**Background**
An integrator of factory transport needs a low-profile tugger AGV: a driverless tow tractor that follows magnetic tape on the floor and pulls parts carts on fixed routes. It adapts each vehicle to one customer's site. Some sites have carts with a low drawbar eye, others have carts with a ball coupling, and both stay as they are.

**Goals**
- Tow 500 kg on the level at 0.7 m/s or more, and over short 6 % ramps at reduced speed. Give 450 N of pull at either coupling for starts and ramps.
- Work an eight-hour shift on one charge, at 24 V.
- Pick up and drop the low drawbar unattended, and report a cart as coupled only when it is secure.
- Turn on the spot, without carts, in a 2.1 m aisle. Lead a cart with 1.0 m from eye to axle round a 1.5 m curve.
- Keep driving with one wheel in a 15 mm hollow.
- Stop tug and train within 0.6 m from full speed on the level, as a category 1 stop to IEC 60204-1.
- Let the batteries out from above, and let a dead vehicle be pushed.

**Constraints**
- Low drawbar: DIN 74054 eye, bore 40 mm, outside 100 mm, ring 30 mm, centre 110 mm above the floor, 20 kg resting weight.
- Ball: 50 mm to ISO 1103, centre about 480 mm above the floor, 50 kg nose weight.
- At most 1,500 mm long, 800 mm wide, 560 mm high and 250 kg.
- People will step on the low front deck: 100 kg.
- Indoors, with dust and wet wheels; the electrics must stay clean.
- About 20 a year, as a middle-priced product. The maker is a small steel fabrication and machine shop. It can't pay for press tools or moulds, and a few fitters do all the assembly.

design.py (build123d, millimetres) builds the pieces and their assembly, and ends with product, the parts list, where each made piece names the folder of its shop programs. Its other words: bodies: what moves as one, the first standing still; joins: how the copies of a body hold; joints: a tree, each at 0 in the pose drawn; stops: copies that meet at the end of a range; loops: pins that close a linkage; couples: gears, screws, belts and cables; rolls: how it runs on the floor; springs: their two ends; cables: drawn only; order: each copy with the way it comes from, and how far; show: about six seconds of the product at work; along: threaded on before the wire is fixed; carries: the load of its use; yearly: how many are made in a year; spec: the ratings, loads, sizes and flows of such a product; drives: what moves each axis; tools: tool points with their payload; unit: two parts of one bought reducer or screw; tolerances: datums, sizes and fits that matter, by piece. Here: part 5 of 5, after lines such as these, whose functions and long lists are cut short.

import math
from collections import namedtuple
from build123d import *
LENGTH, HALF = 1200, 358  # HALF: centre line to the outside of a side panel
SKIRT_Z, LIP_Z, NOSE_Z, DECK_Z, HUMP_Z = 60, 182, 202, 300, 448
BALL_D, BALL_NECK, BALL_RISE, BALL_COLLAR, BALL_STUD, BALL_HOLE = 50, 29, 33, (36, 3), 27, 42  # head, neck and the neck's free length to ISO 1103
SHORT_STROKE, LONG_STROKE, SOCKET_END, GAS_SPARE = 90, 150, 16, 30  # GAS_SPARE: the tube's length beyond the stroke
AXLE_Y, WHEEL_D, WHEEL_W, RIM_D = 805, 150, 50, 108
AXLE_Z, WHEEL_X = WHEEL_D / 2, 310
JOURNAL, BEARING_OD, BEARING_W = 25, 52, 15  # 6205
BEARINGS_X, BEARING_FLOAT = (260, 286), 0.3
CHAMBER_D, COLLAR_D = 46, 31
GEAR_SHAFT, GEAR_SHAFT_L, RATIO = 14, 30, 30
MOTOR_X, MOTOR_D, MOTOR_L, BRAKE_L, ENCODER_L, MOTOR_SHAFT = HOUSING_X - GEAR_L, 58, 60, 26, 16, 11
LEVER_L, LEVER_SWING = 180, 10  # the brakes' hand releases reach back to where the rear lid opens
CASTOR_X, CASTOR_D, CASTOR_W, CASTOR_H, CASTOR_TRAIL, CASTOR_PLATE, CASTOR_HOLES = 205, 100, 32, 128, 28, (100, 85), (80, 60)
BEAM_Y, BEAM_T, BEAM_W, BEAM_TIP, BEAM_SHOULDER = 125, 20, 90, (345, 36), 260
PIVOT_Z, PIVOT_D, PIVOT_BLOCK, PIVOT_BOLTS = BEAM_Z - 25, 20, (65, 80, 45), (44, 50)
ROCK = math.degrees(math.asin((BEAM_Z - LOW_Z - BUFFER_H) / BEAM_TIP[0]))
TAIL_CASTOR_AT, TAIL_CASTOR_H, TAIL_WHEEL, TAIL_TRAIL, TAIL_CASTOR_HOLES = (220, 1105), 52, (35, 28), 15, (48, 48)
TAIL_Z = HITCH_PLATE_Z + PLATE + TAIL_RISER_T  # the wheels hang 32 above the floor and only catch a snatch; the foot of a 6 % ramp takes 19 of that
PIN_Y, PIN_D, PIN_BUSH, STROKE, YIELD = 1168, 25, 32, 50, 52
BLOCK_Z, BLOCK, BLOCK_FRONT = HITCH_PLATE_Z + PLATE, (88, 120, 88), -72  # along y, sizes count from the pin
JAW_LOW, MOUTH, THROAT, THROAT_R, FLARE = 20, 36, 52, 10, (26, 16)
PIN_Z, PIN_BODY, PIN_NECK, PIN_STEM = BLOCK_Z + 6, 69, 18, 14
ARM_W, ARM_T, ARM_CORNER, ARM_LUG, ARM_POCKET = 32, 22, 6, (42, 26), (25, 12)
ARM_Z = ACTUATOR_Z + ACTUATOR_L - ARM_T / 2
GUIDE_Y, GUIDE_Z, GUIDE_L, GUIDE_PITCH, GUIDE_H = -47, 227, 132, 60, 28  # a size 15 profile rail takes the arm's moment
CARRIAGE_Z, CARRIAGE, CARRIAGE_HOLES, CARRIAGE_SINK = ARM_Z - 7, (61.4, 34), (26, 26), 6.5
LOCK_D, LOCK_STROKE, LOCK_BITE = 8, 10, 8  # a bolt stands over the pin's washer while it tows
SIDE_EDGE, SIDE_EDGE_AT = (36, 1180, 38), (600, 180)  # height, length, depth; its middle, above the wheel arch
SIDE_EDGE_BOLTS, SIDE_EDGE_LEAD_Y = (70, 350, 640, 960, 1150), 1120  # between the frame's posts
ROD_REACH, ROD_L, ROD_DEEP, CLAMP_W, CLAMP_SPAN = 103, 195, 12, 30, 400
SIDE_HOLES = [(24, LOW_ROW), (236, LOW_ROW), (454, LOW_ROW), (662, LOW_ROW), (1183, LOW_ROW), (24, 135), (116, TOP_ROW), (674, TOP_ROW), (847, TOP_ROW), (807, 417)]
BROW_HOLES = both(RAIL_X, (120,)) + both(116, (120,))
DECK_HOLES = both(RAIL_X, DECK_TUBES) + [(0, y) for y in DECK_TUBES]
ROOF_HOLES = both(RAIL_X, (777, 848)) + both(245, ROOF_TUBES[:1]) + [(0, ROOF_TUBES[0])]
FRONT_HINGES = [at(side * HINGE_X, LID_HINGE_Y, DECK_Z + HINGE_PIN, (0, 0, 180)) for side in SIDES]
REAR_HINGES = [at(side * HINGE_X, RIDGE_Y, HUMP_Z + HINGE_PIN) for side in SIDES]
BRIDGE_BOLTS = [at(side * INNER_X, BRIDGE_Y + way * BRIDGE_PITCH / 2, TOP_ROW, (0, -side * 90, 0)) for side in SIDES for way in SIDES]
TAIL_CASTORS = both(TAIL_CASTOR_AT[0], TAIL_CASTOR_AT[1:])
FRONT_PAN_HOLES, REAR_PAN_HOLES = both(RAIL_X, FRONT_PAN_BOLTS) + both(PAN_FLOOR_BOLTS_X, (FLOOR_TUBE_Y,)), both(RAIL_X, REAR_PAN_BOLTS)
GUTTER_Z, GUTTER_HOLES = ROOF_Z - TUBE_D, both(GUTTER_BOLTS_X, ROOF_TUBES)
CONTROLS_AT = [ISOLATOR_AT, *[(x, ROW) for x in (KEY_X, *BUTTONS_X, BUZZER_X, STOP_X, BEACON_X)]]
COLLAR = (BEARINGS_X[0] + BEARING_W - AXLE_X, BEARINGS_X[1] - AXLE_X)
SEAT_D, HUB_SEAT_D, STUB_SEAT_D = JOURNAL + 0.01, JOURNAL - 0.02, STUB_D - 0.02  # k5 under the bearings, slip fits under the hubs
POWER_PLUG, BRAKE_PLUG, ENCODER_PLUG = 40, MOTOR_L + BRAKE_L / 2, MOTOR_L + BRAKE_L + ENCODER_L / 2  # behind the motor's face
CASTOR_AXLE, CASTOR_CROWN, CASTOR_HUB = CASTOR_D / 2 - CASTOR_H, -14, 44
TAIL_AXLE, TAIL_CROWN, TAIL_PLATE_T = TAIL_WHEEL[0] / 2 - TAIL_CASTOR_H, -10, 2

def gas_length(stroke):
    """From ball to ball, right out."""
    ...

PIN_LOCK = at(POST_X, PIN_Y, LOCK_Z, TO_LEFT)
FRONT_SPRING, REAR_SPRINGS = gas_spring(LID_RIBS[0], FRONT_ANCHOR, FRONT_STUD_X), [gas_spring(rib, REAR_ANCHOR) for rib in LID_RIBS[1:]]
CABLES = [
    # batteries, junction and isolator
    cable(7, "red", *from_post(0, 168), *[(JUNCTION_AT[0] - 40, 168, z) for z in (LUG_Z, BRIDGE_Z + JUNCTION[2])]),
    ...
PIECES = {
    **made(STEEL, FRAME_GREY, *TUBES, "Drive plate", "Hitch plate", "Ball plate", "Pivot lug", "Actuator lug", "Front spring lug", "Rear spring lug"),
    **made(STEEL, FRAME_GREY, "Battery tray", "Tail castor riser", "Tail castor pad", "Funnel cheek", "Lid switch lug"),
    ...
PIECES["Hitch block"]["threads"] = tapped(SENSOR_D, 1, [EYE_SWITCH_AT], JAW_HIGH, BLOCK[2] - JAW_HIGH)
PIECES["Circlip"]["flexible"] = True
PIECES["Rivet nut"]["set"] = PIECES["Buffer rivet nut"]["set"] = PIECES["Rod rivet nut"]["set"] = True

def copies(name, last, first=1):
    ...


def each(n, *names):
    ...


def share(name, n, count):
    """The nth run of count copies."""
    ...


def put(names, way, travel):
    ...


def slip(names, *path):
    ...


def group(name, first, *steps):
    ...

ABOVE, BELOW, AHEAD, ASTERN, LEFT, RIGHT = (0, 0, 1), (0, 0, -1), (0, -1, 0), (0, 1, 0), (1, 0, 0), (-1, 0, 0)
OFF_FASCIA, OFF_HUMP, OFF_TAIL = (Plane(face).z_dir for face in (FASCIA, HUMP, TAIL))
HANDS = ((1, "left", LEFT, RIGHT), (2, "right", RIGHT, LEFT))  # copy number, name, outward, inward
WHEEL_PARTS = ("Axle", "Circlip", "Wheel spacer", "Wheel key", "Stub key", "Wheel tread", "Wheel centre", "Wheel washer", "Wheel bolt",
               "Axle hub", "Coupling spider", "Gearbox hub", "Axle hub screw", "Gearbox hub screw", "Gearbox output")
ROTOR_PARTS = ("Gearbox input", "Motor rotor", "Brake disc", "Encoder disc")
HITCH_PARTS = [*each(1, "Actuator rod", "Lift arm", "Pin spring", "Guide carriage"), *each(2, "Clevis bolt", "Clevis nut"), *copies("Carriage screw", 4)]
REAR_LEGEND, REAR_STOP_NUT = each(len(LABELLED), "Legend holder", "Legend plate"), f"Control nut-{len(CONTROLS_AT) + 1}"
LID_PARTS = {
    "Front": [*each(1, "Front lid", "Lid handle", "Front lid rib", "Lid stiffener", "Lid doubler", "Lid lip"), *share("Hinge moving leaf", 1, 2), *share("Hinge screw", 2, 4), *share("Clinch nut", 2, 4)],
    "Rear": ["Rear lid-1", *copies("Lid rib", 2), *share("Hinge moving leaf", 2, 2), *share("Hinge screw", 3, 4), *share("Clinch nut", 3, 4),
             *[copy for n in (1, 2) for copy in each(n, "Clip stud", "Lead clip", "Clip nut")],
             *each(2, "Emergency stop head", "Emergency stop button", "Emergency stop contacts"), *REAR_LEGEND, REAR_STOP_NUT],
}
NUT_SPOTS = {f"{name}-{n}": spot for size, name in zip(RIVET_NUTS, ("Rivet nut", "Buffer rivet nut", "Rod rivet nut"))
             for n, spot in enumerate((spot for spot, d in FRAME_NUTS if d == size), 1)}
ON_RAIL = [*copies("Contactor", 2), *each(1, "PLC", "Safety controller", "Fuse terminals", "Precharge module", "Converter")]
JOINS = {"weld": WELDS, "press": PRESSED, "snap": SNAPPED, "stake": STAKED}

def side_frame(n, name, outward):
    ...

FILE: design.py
def drive_steps(n, name, outward, inward):
    inner, outer = ([f"Bearing inner ring-{k}", f"Bearing outer ring-{k}"] for k in (2 * n - 1, 2 * n))
    return [
        group(f"{name} axle", f"Axle-{n}", put(inner, inward, 45), put(outer, outward, 75), put(f"Circlip-{n}", inward, 30), put(f"Stub key-{n}", ABOVE, 10),
              put(f"Axle hub-{n}", inward, 25), put(f"Axle hub screw-{n}", ABOVE, 15), put(f"Coupling spider-{n}", inward, 25)),
        group(f"{name} gearbox", each(n, "Gearbox case", "Gearbox output", "Gearbox input"), put(f"Gearbox hub-{n}", outward, 25), put(f"Gearbox hub screw-{n}", ABOVE, 15)),
        group(f"{name} drive", f"Drive housing-{n}", put(f"@{name} axle", outward, 90), put(f"Bearing cap-{n}", outward, 60), put(share("Cap screw", n, 4), outward, 20),
              put(f"Wheel spacer-{n}", outward, 60), put(f"Wheel key-{n}", ABOVE, 10),
              put(f"@{name} gearbox", inward, 50), put(share("Gearbox screw", n, 4), inward, 22),
              put(each(n, "Motor stator", "Motor rotor", "Motor brake", "Brake lever", "Brake disc", "Motor encoder", "Encoder disc"), inward, 25), put(share("Motor screw", n, 4), inward, 20)),
        put(share("Dowel", n, 2), BELOW, 15), put(f"@{name} drive", BELOW, 100), put(share("Housing screw", n, 4), BELOW, 30),
        put(each(n, "Wheel centre", "Wheel tread"), outward, 60), put(f"Wheel washer-{n}", outward, 10), put(f"Wheel bolt-{n}", outward, 25),
    ]


def straight_in(spots, travel):
    """Steps for copies that each go in square to their seat. spots: the place of each copy."""
    by_way = {}
    for copy, spot in spots:
        by_way.setdefault(tuple(round(v, 4) + 0 for v in Plane(spot).z_dir), []).append(copy)
    return [put(names, way, travel) for way, names in by_way.items()]


def clip_steps(name):
    left_post, right_post, left_rail, right_rail = share(name, 1, 2), share(name, 2, 2), copies(name, 7, 5), copies(name, 10, 8)
    return [put(left_post, RIGHT, 20), put(right_post, LEFT, 20), slip(left_rail, (0, 0, -40), (60, 0, 0)), slip(right_rail, (0, 0, -40), (-60, 0, 0)), put(copies(name, 12, 11), ABOVE, 20)]


def lead_clip_steps(n, outward):
    """The stud goes in from the sheet's far face."""
    return [put(f"Clip stud-{n}", outward, 15), *[put(copy, -Vector(outward), 15) for copy in each(n, "Lead clip", "Clip nut")]]


def gas_step(lid, n, *path, **more):
    return {**slip([*each(n, f"{lid} gas spring tube", f"{lid} gas spring rod"), *share(f"{lid} ball stud", n, 2)], *path), **more}


ORDER = [
    side_frame(1, "left", LEFT), side_frame(2, "right", RIGHT), {"put": ["@right side frame"]},
    put([*each(1, "Nose tube", "Floor tube", "Brow tube", "Roof tube", "Ridge tube", "Hitch plate"), *copies("Axle tube", 2), *copies("Deck tube", 2)], LEFT, 50),
    put("Drive plate-1", LEFT, 650), put("@left side frame", LEFT, 50), put("Battery tray-1", BELOW, 60), put("Spine-1", BELOW, 40),
    put(copies("Actuator lug", 2) + copies("Tail castor riser", 2) + copies("Funnel cheek", 2), ABOVE, 20), put(copies("Tail castor pad", 2), ABOVE, 20), put("Lid switch lug-1", RIGHT, 20),
    *[put(f"Wheel box-{n}", outward, 60) for n, _, outward, _ in HANDS],
    *[slip(lug, (0, 0, 20), (0, 130, 0), (0, 0, 200)) for lug in copies("Pivot lug", 2)],
    slip("Front spring lug-1", (0, -20, 0), (0, 0, 50)), *[slip(lug, (0, 0, 10), (0, 60, 0), (0, 0, 200)) for lug in copies("Rear spring lug", 2)],
    group("ball plate", "Ball plate-1", put("Ball nut-1", BELOW, 20)), put("@ball plate", ABOVE, 30),
    *straight_in(NUT_SPOTS.items(), 14),
    *[step for hand in HANDS for step in drive_steps(*hand)],
    put(copies("Rubber buffer", 2), ABOVE, 25),
    group("castor beam", "Pivot block-1", put("Pivot bush-1", ASTERN, 25), put("Pivot bush-2", AHEAD, 25), put("Castor beam-1", ABOVE, 10), put(copies("Pivot block screw", 4), ABOVE, 40)),
    slip("@castor beam", (0, 0, 30), (730, 0, 0)), put("Pivot pin-1", ASTERN, 115), slip("Keeper plate-1", (0, 0, -5), (0, 30, 0)), put(copies("Keeper screw", 2), ASTERN, 15),
    put(copies("Castor pad", 2), BELOW, 110), *[put(each(n, "Castor plate", "Castor fork", "Castor wheel"), BELOW, 110) for n in (1, 2)], put(copies("Castor screw", 8), BELOW, 40),
    *[put(each(n, "Tail castor plate", "Tail castor fork", "Tail castor wheel"), BELOW, 30) for n in (1, 2)], put(copies("Tail castor screw", 8), BELOW, 30),
    group("floor sensors", "Sensor plate-1", put(each(1, "Tape sensor", "Tag reader"), BELOW, 10), put(copies("Sensor screw", 4), ABOVE, 15)),
    put("@floor sensors", BELOW, 20), put(copies("Sensor plate screw", 2), BELOW, 20),
    *clip_steps("Cable clip"), *clip_steps("Clip screw"),
    group("gutter", "Gutter-1", *lead_clip_steps(3, ABOVE)), slip("@gutter", (0, 0, -15), (0, 200, 0)), put(copies("Gutter screw", len(GUTTER_HOLES)), BELOW, 15),
    group("electrical plate", "Electrical plate-1", put(copies("Standoff", 4), BELOW, 15), put(each(1, "DIN rail", "Wiring duct", "Motor controller", "Shunt regulator", "Driver board"), ABOVE, 20),
          put(copies("Rail screw", 2) + copies("Unit screw", 8) + copies("Board screw", 4), ABOVE, 10), put(ON_RAIL, ABOVE, 15), put(copies("End clamp", 2), ABOVE, 15)),
    slip("@electrical plate", (0, 0, 20), (0, 235, 0), (0, 0, 350)), put(copies("Plate screw", 4), ABOVE, 20),
    group("hitch", "Hitch block-1", put("Lower pin bush-1", BELOW, 25), put("Upper pin bush-1", ABOVE, 40), put("Eye switch-1", ABOVE, 40), put("Sensor nut-1", ABOVE, 30)),
    put("@hitch", ASTERN, 130), put(copies("Hitch screw", 4), BELOW, 30),
    put(each(1, "Actuator housing", "Actuator rod"), ABOVE, 40), slip("Clevis bolt-1", (50, 0, 0), (0, 0, -40)), slip("Clevis nut-1", (-15, 0, 0), (0, 0, -40)),
    put("Tow pin-1", ABOVE, 90), put("Pin spring-1", ABOVE, 80), put("Lift arm-1", ABOVE, 30), put("Clevis bolt-2", LEFT, 50), put("Clevis nut-2", RIGHT, 20),
    put("Pin washer-1", ABOVE, 10), put("Pin screw-1", ABOVE, 20),
    group("guide", "Guide post-1", put(each(1, "Guide rail", "Guide carriage"), LEFT, 10), put(copies("Guide rail screw", 3), RIGHT, 20),
          put(each(1, "Pin lock housing", "Pin lock bolt"), RIGHT, 50), put("Sensor nut-2", LEFT, 40)),
    put("@guide", RIGHT, 60), put(copies("Guide post screw", 2), RIGHT, 25), put(copies("Carriage screw", 4), LEFT, 40),
    group("hitch switches", "Switch plate-1", put(copies("Proximity switch", 2), LEFT, 35), put(copies("Switch nut", 2), LEFT, 30), put(copies("Switch nut", 4, 3), RIGHT, 30)),
    put("@hitch switches", LEFT, 30), put(copies("Switch plate screw", 2), LEFT, 15),
    put("Lid switch-1", ABOVE, 50), put("Sensor nut-3", ABOVE, 15), put("Sensor nut-4", BELOW, 40),
    group("bridge", "Cable bridge-1", put(copies("Bridge clinch nut", 4), BELOW, 10), put(each(1, "Battery junction", "Bus module"), ABOVE, 10), put(copies("Box screw", 4), ABOVE, 15)),
    slip("@bridge", (0, 30, 0), (0, 0, 130)), *straight_in(zip(copies("Bridge screw", len(BRIDGE_BOLTS)), BRIDGE_BOLTS), 15),
    group("scanner", "Scanner bracket-1", put(copies("Levelling screw", 4), ABOVE, 10), put(each(1, "Scanner body", "Scanner window", "Scanner display"), AHEAD, 70),
          put(copies("Scanner screw", 2), ASTERN, 15)),
    put("@scanner", ABOVE, 150), put(copies("Bracket screw", 2), ABOVE, 20),
    put(copies("Clamp rod", 2), ABOVE, 20), put(copies("Rod lock nut", 2), ABOVE, ROD_L),
    slip("Battery-1", (0, 0, 2), (-40, 0, 0), (0, 0, 300)), put("Battery-2", ABOVE, 300), put("Clamp bar-1", ABOVE, 25), put(copies("Clamp nut", 2), ABOVE, 15),
    put(copies("Cable lug", 4), ABOVE, 10), put(copies("Terminal lock washer", 4), ABOVE, 10), put(copies("Terminal bolt", 4), ABOVE, 15), put(copies("Terminal cap", 4), ABOVE, 15),
    *[step for n, name, outward, inward in HANDS for step in (
        group(f"{name} side", f"Side panel-{n}", put(each(n, "Side edge rail", "Side edge profile"), outward, 20), put(share("Side edge screw", n, len(SIDE_EDGE_BOLTS)), inward, 15)),
        put(f"@{name} side", outward, 20), put(share("Side screw", n, len(SIDE_HOLES)), outward, 15))],
    group("guard", "Scanner guard-1", put(copies("Guard insert", 4), ASTERN, 12)),
    group("nose", "Nose panel-1", put("@guard", AHEAD, 30), put(copies("Guard screw", 4), ASTERN, 12)),
    put("@nose", AHEAD, 80), put(copies("Nose screw", 4), AHEAD, 15),
    group("fascia", "Fascia-1", *[put(each(n, "Legend holder", "Legend plate"), OFF_FASCIA, 10) for n in range(1, 6)],
          *[put(parts, OFF_FASCIA, 60) for parts in (
              each(1, "Isolator plate", "Isolator knob"), each(1, "Key switch head", "Key switch lock", "Switch key"), ["Button head-1", "Amber lens-1"], ["Button head-2", "Blue lens-1"],
              ["Button head-3", "Green lens-1"], each(1, "Emergency stop head", "Emergency stop button"), each(1, "Beacon base", "Beacon lens"), each(1, "Display case", "Display screen"),
              each(1, "Buzzer", "Hole plug"))],
          put(copies("Control nut", len(CONTROLS_AT)), -OFF_FASCIA, 60), put(each(1, "Pendant socket", "Pendant socket insert"), -OFF_FASCIA, 20), put("Pendant socket nut-1", OFF_FASCIA, 20),
          put([*each(1, "Isolator contacts", "Key switch contacts", "Emergency stop contacts"), *copies("Button contacts", 3), *copies("Display clamp", 2)], -OFF_FASCIA, 40)),
    put("@fascia", OFF_FASCIA, 120), put(copies("Nose screw", 6, 5), AHEAD, 15), put(copies("Fascia screw", 2), OFF_FASCIA, 15),
    group("deck", "Deck-1", put(share("Clinch nut", 1, 4), BELOW, 10)), put("@deck", ABOVE, 30),
    group("hump front", "Hump front-1", put("Aerial-1", OFF_HUMP, 10), put("Radio-1", -OFF_HUMP, 10), put(copies("Aerial screw", 2) + copies("Radio screw", 4), OFF_HUMP, 30),
          put(copies("Aerial nut", 2), -OFF_HUMP, 15)),
    put("@hump front", OFF_HUMP, 50), put(copies("Hump screw", 4), OFF_HUMP, 15),
    put("Hump top-1", ABOVE, 30), put(copies("Top screw", len(BROW_HOLES + DECK_HOLES + ROOF_HOLES)), ABOVE, 15), put("Tow ball-1", ABOVE, 35),
    group("rear panel", "Rear panel-1", put(each(1, "Charging socket", "Charging cap"), ASTERN, 50), put(copies("Socket screw", 2), ASTERN, 15), put(copies("Socket nut", 2), AHEAD, 15),
          put(each(1, "Bumper rail", "Bumper cushion"), ASTERN, 20), put(copies("Bumper screw", 4), AHEAD, 15)),
    put("@rear panel", ASTERN, 60), put(copies("Rear screw", 4), ASTERN, 15),
    group("front lid", "Front lid-1", put(share("Clinch nut", 2, 4), BELOW, 10), put(each(1, "Front lid rib", "Lid stiffener", "Lid doubler"), BELOW, 10), put("Lid lip-1", BELOW, 10),
          put("Lid handle-1", ABOVE, 25)), put("@front lid", ABOVE, 50),
    group("rear lid", "Rear lid-1", put(copies("Lid rib", 2), -OFF_TAIL, 10), put(share("Clinch nut", 3, 4), -OFF_TAIL, 10),
          *lead_clip_steps(1, ABOVE), *lead_clip_steps(2, OFF_TAIL), put(REAR_LEGEND, ABOVE, 10),
          put(each(2, "Emergency stop head", "Emergency stop button"), ABOVE, 20), put(REAR_STOP_NUT, BELOW, 20), put("Emergency stop contacts-2", BELOW, 20)),
    put("@rear lid", OFF_TAIL, 40),
    *[put(each(n, "Hinge fixed leaf", "Hinge moving leaf"), ABOVE, 20) for n in range(1, 5)],
    put(copies("Hinge screw", 8) + copies("Ridge screw", 4), ABOVE, 25), put(share("Hinge screw", 3, 4), OFF_TAIL, 15),
    gas_step("Front", 1, (-11, 0, 0), (0, 0, 200), aside={copy: [0, 0, 600] for copy in LID_PARTS["Front"]}),
    *[gas_step("Rear", n, (20 * inward[0], 0, 0), (0, 9, 7.5), (0, 44, -54.3), (0, 0, -330)) for n, _, _, inward in HANDS],
    group("rear pan", "Rear belly pan-1", put("Grommet-1", ABOVE, 10), put("Tape sensor-2", BELOW, 10), put(copies("Sensor screw", 6, 5), ABOVE, 15)),
    put("@rear pan", BELOW, 30), put("Front belly pan-1", BELOW, 30), put(copies("Pan screw", len(FRONT_PAN_HOLES + REAR_PAN_HOLES)), BELOW, 20),
]


def joint(name, on, point, axis, kind="hinge", **more):
    return {"name": name, "type": kind, "on": on, "moves": name, "at": list(point), "axis": list(axis), **more}


def opening(hinge, spring, stroke):
    """How far a lid swings until its gas spring is right out."""
    a, b = (Vector(0, *tuple(ball.position - hinge.position)[1:]) for ball in spring)
    return round(math.degrees(math.acos((a.dot(a) + b.dot(b) - gas_length(stroke) ** 2) / (2 * a.length * b.length))) - a.get_angle(b), 2)


def gas_joints(name, lid, spring, stroke):
    out = spring.rod.position - spring.tube.position
    spare = gas_length(stroke) - out.length
    return [joint(name, lid, spring.tube.position, LEFT), joint(f"{name} rod", name, spring.rod.position, out.normalized(), "slide", range=[round(spare - stroke, 2), round(spare, 2)])]


FRONT_OPEN, REAR_OPEN = opening(FRONT_HINGES[0], FRONT_SPRING, SHORT_STROKE), opening(REAR_HINGES[0], REAR_SPRINGS[0], LONG_STROKE)
GAS = [("front gas spring", "front", 1, FRONT_SPRING, SHORT_STROKE), *[(f"{name} gas spring", "rear", n, REAR_SPRINGS[n - 1], LONG_STROKE) for n, name, _, _ in HANDS]]
product = {
    "name": "Low-profile tugger AGV",
    "yearly": 20,
    "pieces": PIECES,
    "bodies": {
        "frame": ["Drive plate-1"],
        **{f"{name} wheel": each(n, *WHEEL_PARTS) + share("Bearing inner ring", n, 2) for n, name, _, _ in HANDS},
        **{f"{name} rotor": each(n, *ROTOR_PARTS) for n, name, _, _ in HANDS},
        **{f"{name} brake lever": [f"Brake lever-{n}"] for n, name, _, _ in HANDS},
        "beam": [*each(1, "Castor beam", "Pivot block"), *copies("Pivot bush", 2), *copies("Pivot block screw", 4), *copies("Castor pad", 2), *copies("Castor plate", 2), *copies("Castor screw", 8)],
        **{f"{name} swivel": [f"Castor fork-{n}"] for n, name, _, _ in HANDS},
        **{f"{name} castor": [f"Castor wheel-{n}"] for n, name, _, _ in HANDS},
        **{f"{name} tail {body}": [f"Tail castor {part}-{n}"] for n, name, _, _ in HANDS for body, part in (("swivel", "fork"), ("castor", "wheel"))},
        "hitch": HITCH_PARTS,
        "pin lock": ["Pin lock bolt-1"],
        "tow pin": each(1, "Tow pin", "Pin washer", "Pin screw"),
        "front lid": [*LID_PARTS["Front"], "Front ball stud-1"],
        "rear lid": [*LID_PARTS["Rear"], "Rear ball stud-1", "Rear ball stud-3"],
        **{name: [f"{lid.title()} gas spring tube-{n}"] for name, lid, n, _, _ in GAS},
        **{f"{name} rod": [f"{lid.title()} gas spring rod-{n}"] for name, lid, n, _, _ in GAS},
    },
    "joins": [[*pair, kind] for kind, pairs in JOINS.items() for pair in pairs],
    "joints": [
        *[joint(f"{name} {part}", "frame", (out[0] * x, AXLE_Y, AXLE_Z), LEFT) for _, name, out, _ in HANDS for part, x in (("wheel", BEARINGS_X[1]), ("rotor", MOTOR_X))],
        *[joint(f"{name} brake lever", "frame", (out[0] * (MOTOR_X - BRAKE_PLUG), AXLE_Y, AXLE_Z), (0, 0, -out[0]), range=[0, LEVER_SWING], holds_by=each(n, "Brake lever", "Motor brake"))
          for n, name, out, _ in HANDS],
        joint("beam", "frame", (0, BEAM_Y, PIVOT_Z), ASTERN, range=[-round(ROCK, 2), round(ROCK, 2)], holds_by="load"),
        *[joint(f"{name} swivel", "beam", (out[0] * CASTOR_X, BEAM_Y, CASTOR_H + CASTOR_CROWN), ABOVE) for _, name, out, _ in HANDS],
        *[joint(f"{name} castor", f"{name} swivel", (out[0] * CASTOR_X, BEAM_Y + CASTOR_TRAIL, CASTOR_D / 2), LEFT) for _, name, out, _ in HANDS],
        *[joint(f"{name} tail swivel", "frame", (*TAIL_CASTORS[n - 1], TAIL_Z + TAIL_CROWN), ABOVE) for n, name, _, _ in HANDS],
        *[joint(f"{name} tail castor", f"{name} tail swivel", (out[0] * TAIL_CASTOR_AT[0], TAIL_CASTOR_AT[1] + TAIL_TRAIL, TAIL_Z + TAIL_AXLE), LEFT) for _, name, out, _ in HANDS],
        joint("pin lock", "frame", PIN_LOCK.position, RIGHT, "slide", range=[0, LOCK_STROKE]),
        joint("hitch", "frame", (0, PIN_Y + GUIDE_Y, CARRIAGE_Z), ABOVE, "slide", range=[0, STROKE], after={"pin lock": LOCK_STROKE}),
        joint("tow pin", "hitch", (0, PIN_Y, ARM_Z), ABOVE, "slide", range=[0, YIELD], after={"pin lock": LOCK_STROKE}),
        joint("front lid", "frame", FRONT_HINGES[0].position, RIGHT, range=[0, FRONT_OPEN], holds_by=each(1, "Hinge fixed leaf", "Hinge moving leaf")),
        joint("rear lid", "frame", REAR_HINGES[0].position, LEFT, range=[0, REAR_OPEN], holds_by=each(3, "Hinge fixed leaf", "Hinge moving leaf")),
        *[link for name, lid, _, spring, stroke in GAS for link in gas_joints(name, f"{lid} lid", spring, stroke)],
    ],
    "loops": [{"between": [f"{name} rod", "frame"], "at": list(spring.rod.position), "axis": list(LEFT)} for name, _, _, spring, _ in GAS],
    "stops": [
        *[{"joint": "beam", "at": out[0] * round(ROCK, 2), "between": ["Castor beam-1", f"Rubber buffer-{n}"]} for n, _, out, _ in HANDS],
        {"joint": "tow pin", "at": 0, "between": ["Pin washer-1", "Lift arm-1"]},
        {"joint": "tow pin", "at": YIELD, "between": ["Tow pin-1", "Lift arm-1"]},
        *[{"joint": f"{name} lid", "at": 0, "between": [f"{name.title()} lid-1", "Top rail-1"]} for name in ("front", "rear")],
        {"joint": "front lid", "at": FRONT_OPEN, "between": each(1, "Front gas spring tube", "Front gas spring rod")},
        {"joint": "rear lid", "at": REAR_OPEN, "between": each(1, "Rear gas spring tube", "Rear gas spring rod")},
    ],
    "couples": [{"follows": f"{name} rotor", "drive": f"{name} wheel", "ratio": RATIO, "between": each(n, "Gearbox input", "Gearbox output"), "unit": True} for n, name, _, _ in HANDS],
    "springs": [{"copy": "Pin spring-1", "from": ["tow pin", [0, PIN_Y, PIN_Z + PIN_BODY]], "to": ["hitch", [0, PIN_Y, ARM_Z + ARM_POCKET[1]]]}],
    "drives": [
        *[{"joint": f"{name} wheel", "by": each(n, "Motor stator", "Motor rotor"), "rated": 17, "peak": 30, "speed": 600, "brake": True} for n, name, _, _ in HANDS],
        {"joint": "hitch", "by": ["Actuator housing-1", "Actuator rod-1"], "rated": 300, "peak": 400, "speed": 25, "brake": True},
        {"joint": "pin lock", "by": each(1, "Pin lock housing", "Pin lock bolt"), "rated": 10, "peak": 15, "speed": 100},
    ],
    "tools": [  # a drawbar's weight on either coupling
        {"on": "Hitch block-1", "at": [0, PIN_Y, BLOCK_Z + JAW_LOW], "payload_kg": 20},
        {"on": "Tow ball-1", "at": [0, AXLE_Y, HUMP_Z + BALL_RISE], "payload_kg": 50},
    ],
    "carries": [
        {"on": ["Hitch block-1"], "newtons": 450, "way": list(ASTERN)},  # the drives' rated pull, on a 500 kg train
        {"on": ["Tow ball-1"], "newtons": 665, "way": [0, 0.677, -0.736]},  # the same pull, and a trailer's nose weight of 50 kg
    ],
    "rolls": {"along": list(AHEAD), "wheels": [[f"{name} {body}", f"{tyre}-{n}"] for body, tyre in (("wheel", "Wheel tread"), ("castor", "Castor wheel")) for n, name, _, _ in HANDS]},
    "tolerances": {
        "Axle": {  # it is located by its collar and its bearing seats, which are 25 k5
            "general": "ISO 2768-mK",
            "datums": [[(COLLAR_D + SEAT_D) / 4, 0, COLLAR[1]], [SEAT_D / 2, 0, COLLAR[1] + BEARING_W / 2]],
            "features": [{"at": [SEAT_D / 2, 0, z], "size": [-0.008, 0.001], "ra": 0.4} for z in (COLLAR[0] - BEARING_W / 2, COLLAR[1] + BEARING_W / 2)],
        },
    },
    "cables": CABLES,
    "order": ORDER,
    "show": [
        {"move": {"roll": 300, "pin lock": LOCK_STROKE}, "light": True, "seconds": 0.6},
        {"move": {"hitch": STROKE, "roll": 100, "left swivel": 180, "right swivel": -180}, "seconds": 2},
        {"move": {"hitch": 0}, "seconds": 2},
        {"move": {"pin lock": 0}, "seconds": 0.2},
        {"move": {"roll": 900, "left swivel": 0, "right swivel": 0}, "light": True, "seconds": 1.2},
        {"move": {"rear lid": 100, "front lid": 90}, "seconds": 0.8},
    ],
    "spec": {
        "grams": 180000,
        "size": [None, 2 * (HALF + SIDE_EDGE[2]), None],
        "volts": 24,
        "watts": 200,  # a shift's mean: 2 % rolling drag on tug and train (137 N at 0.79 m/s, 70 % efficiency), brakes and controls; the rated pull, on starts and ramps, draws 570
        "run_hours": 8,  # 1600 of the battery's 2400 Wh
    },
}
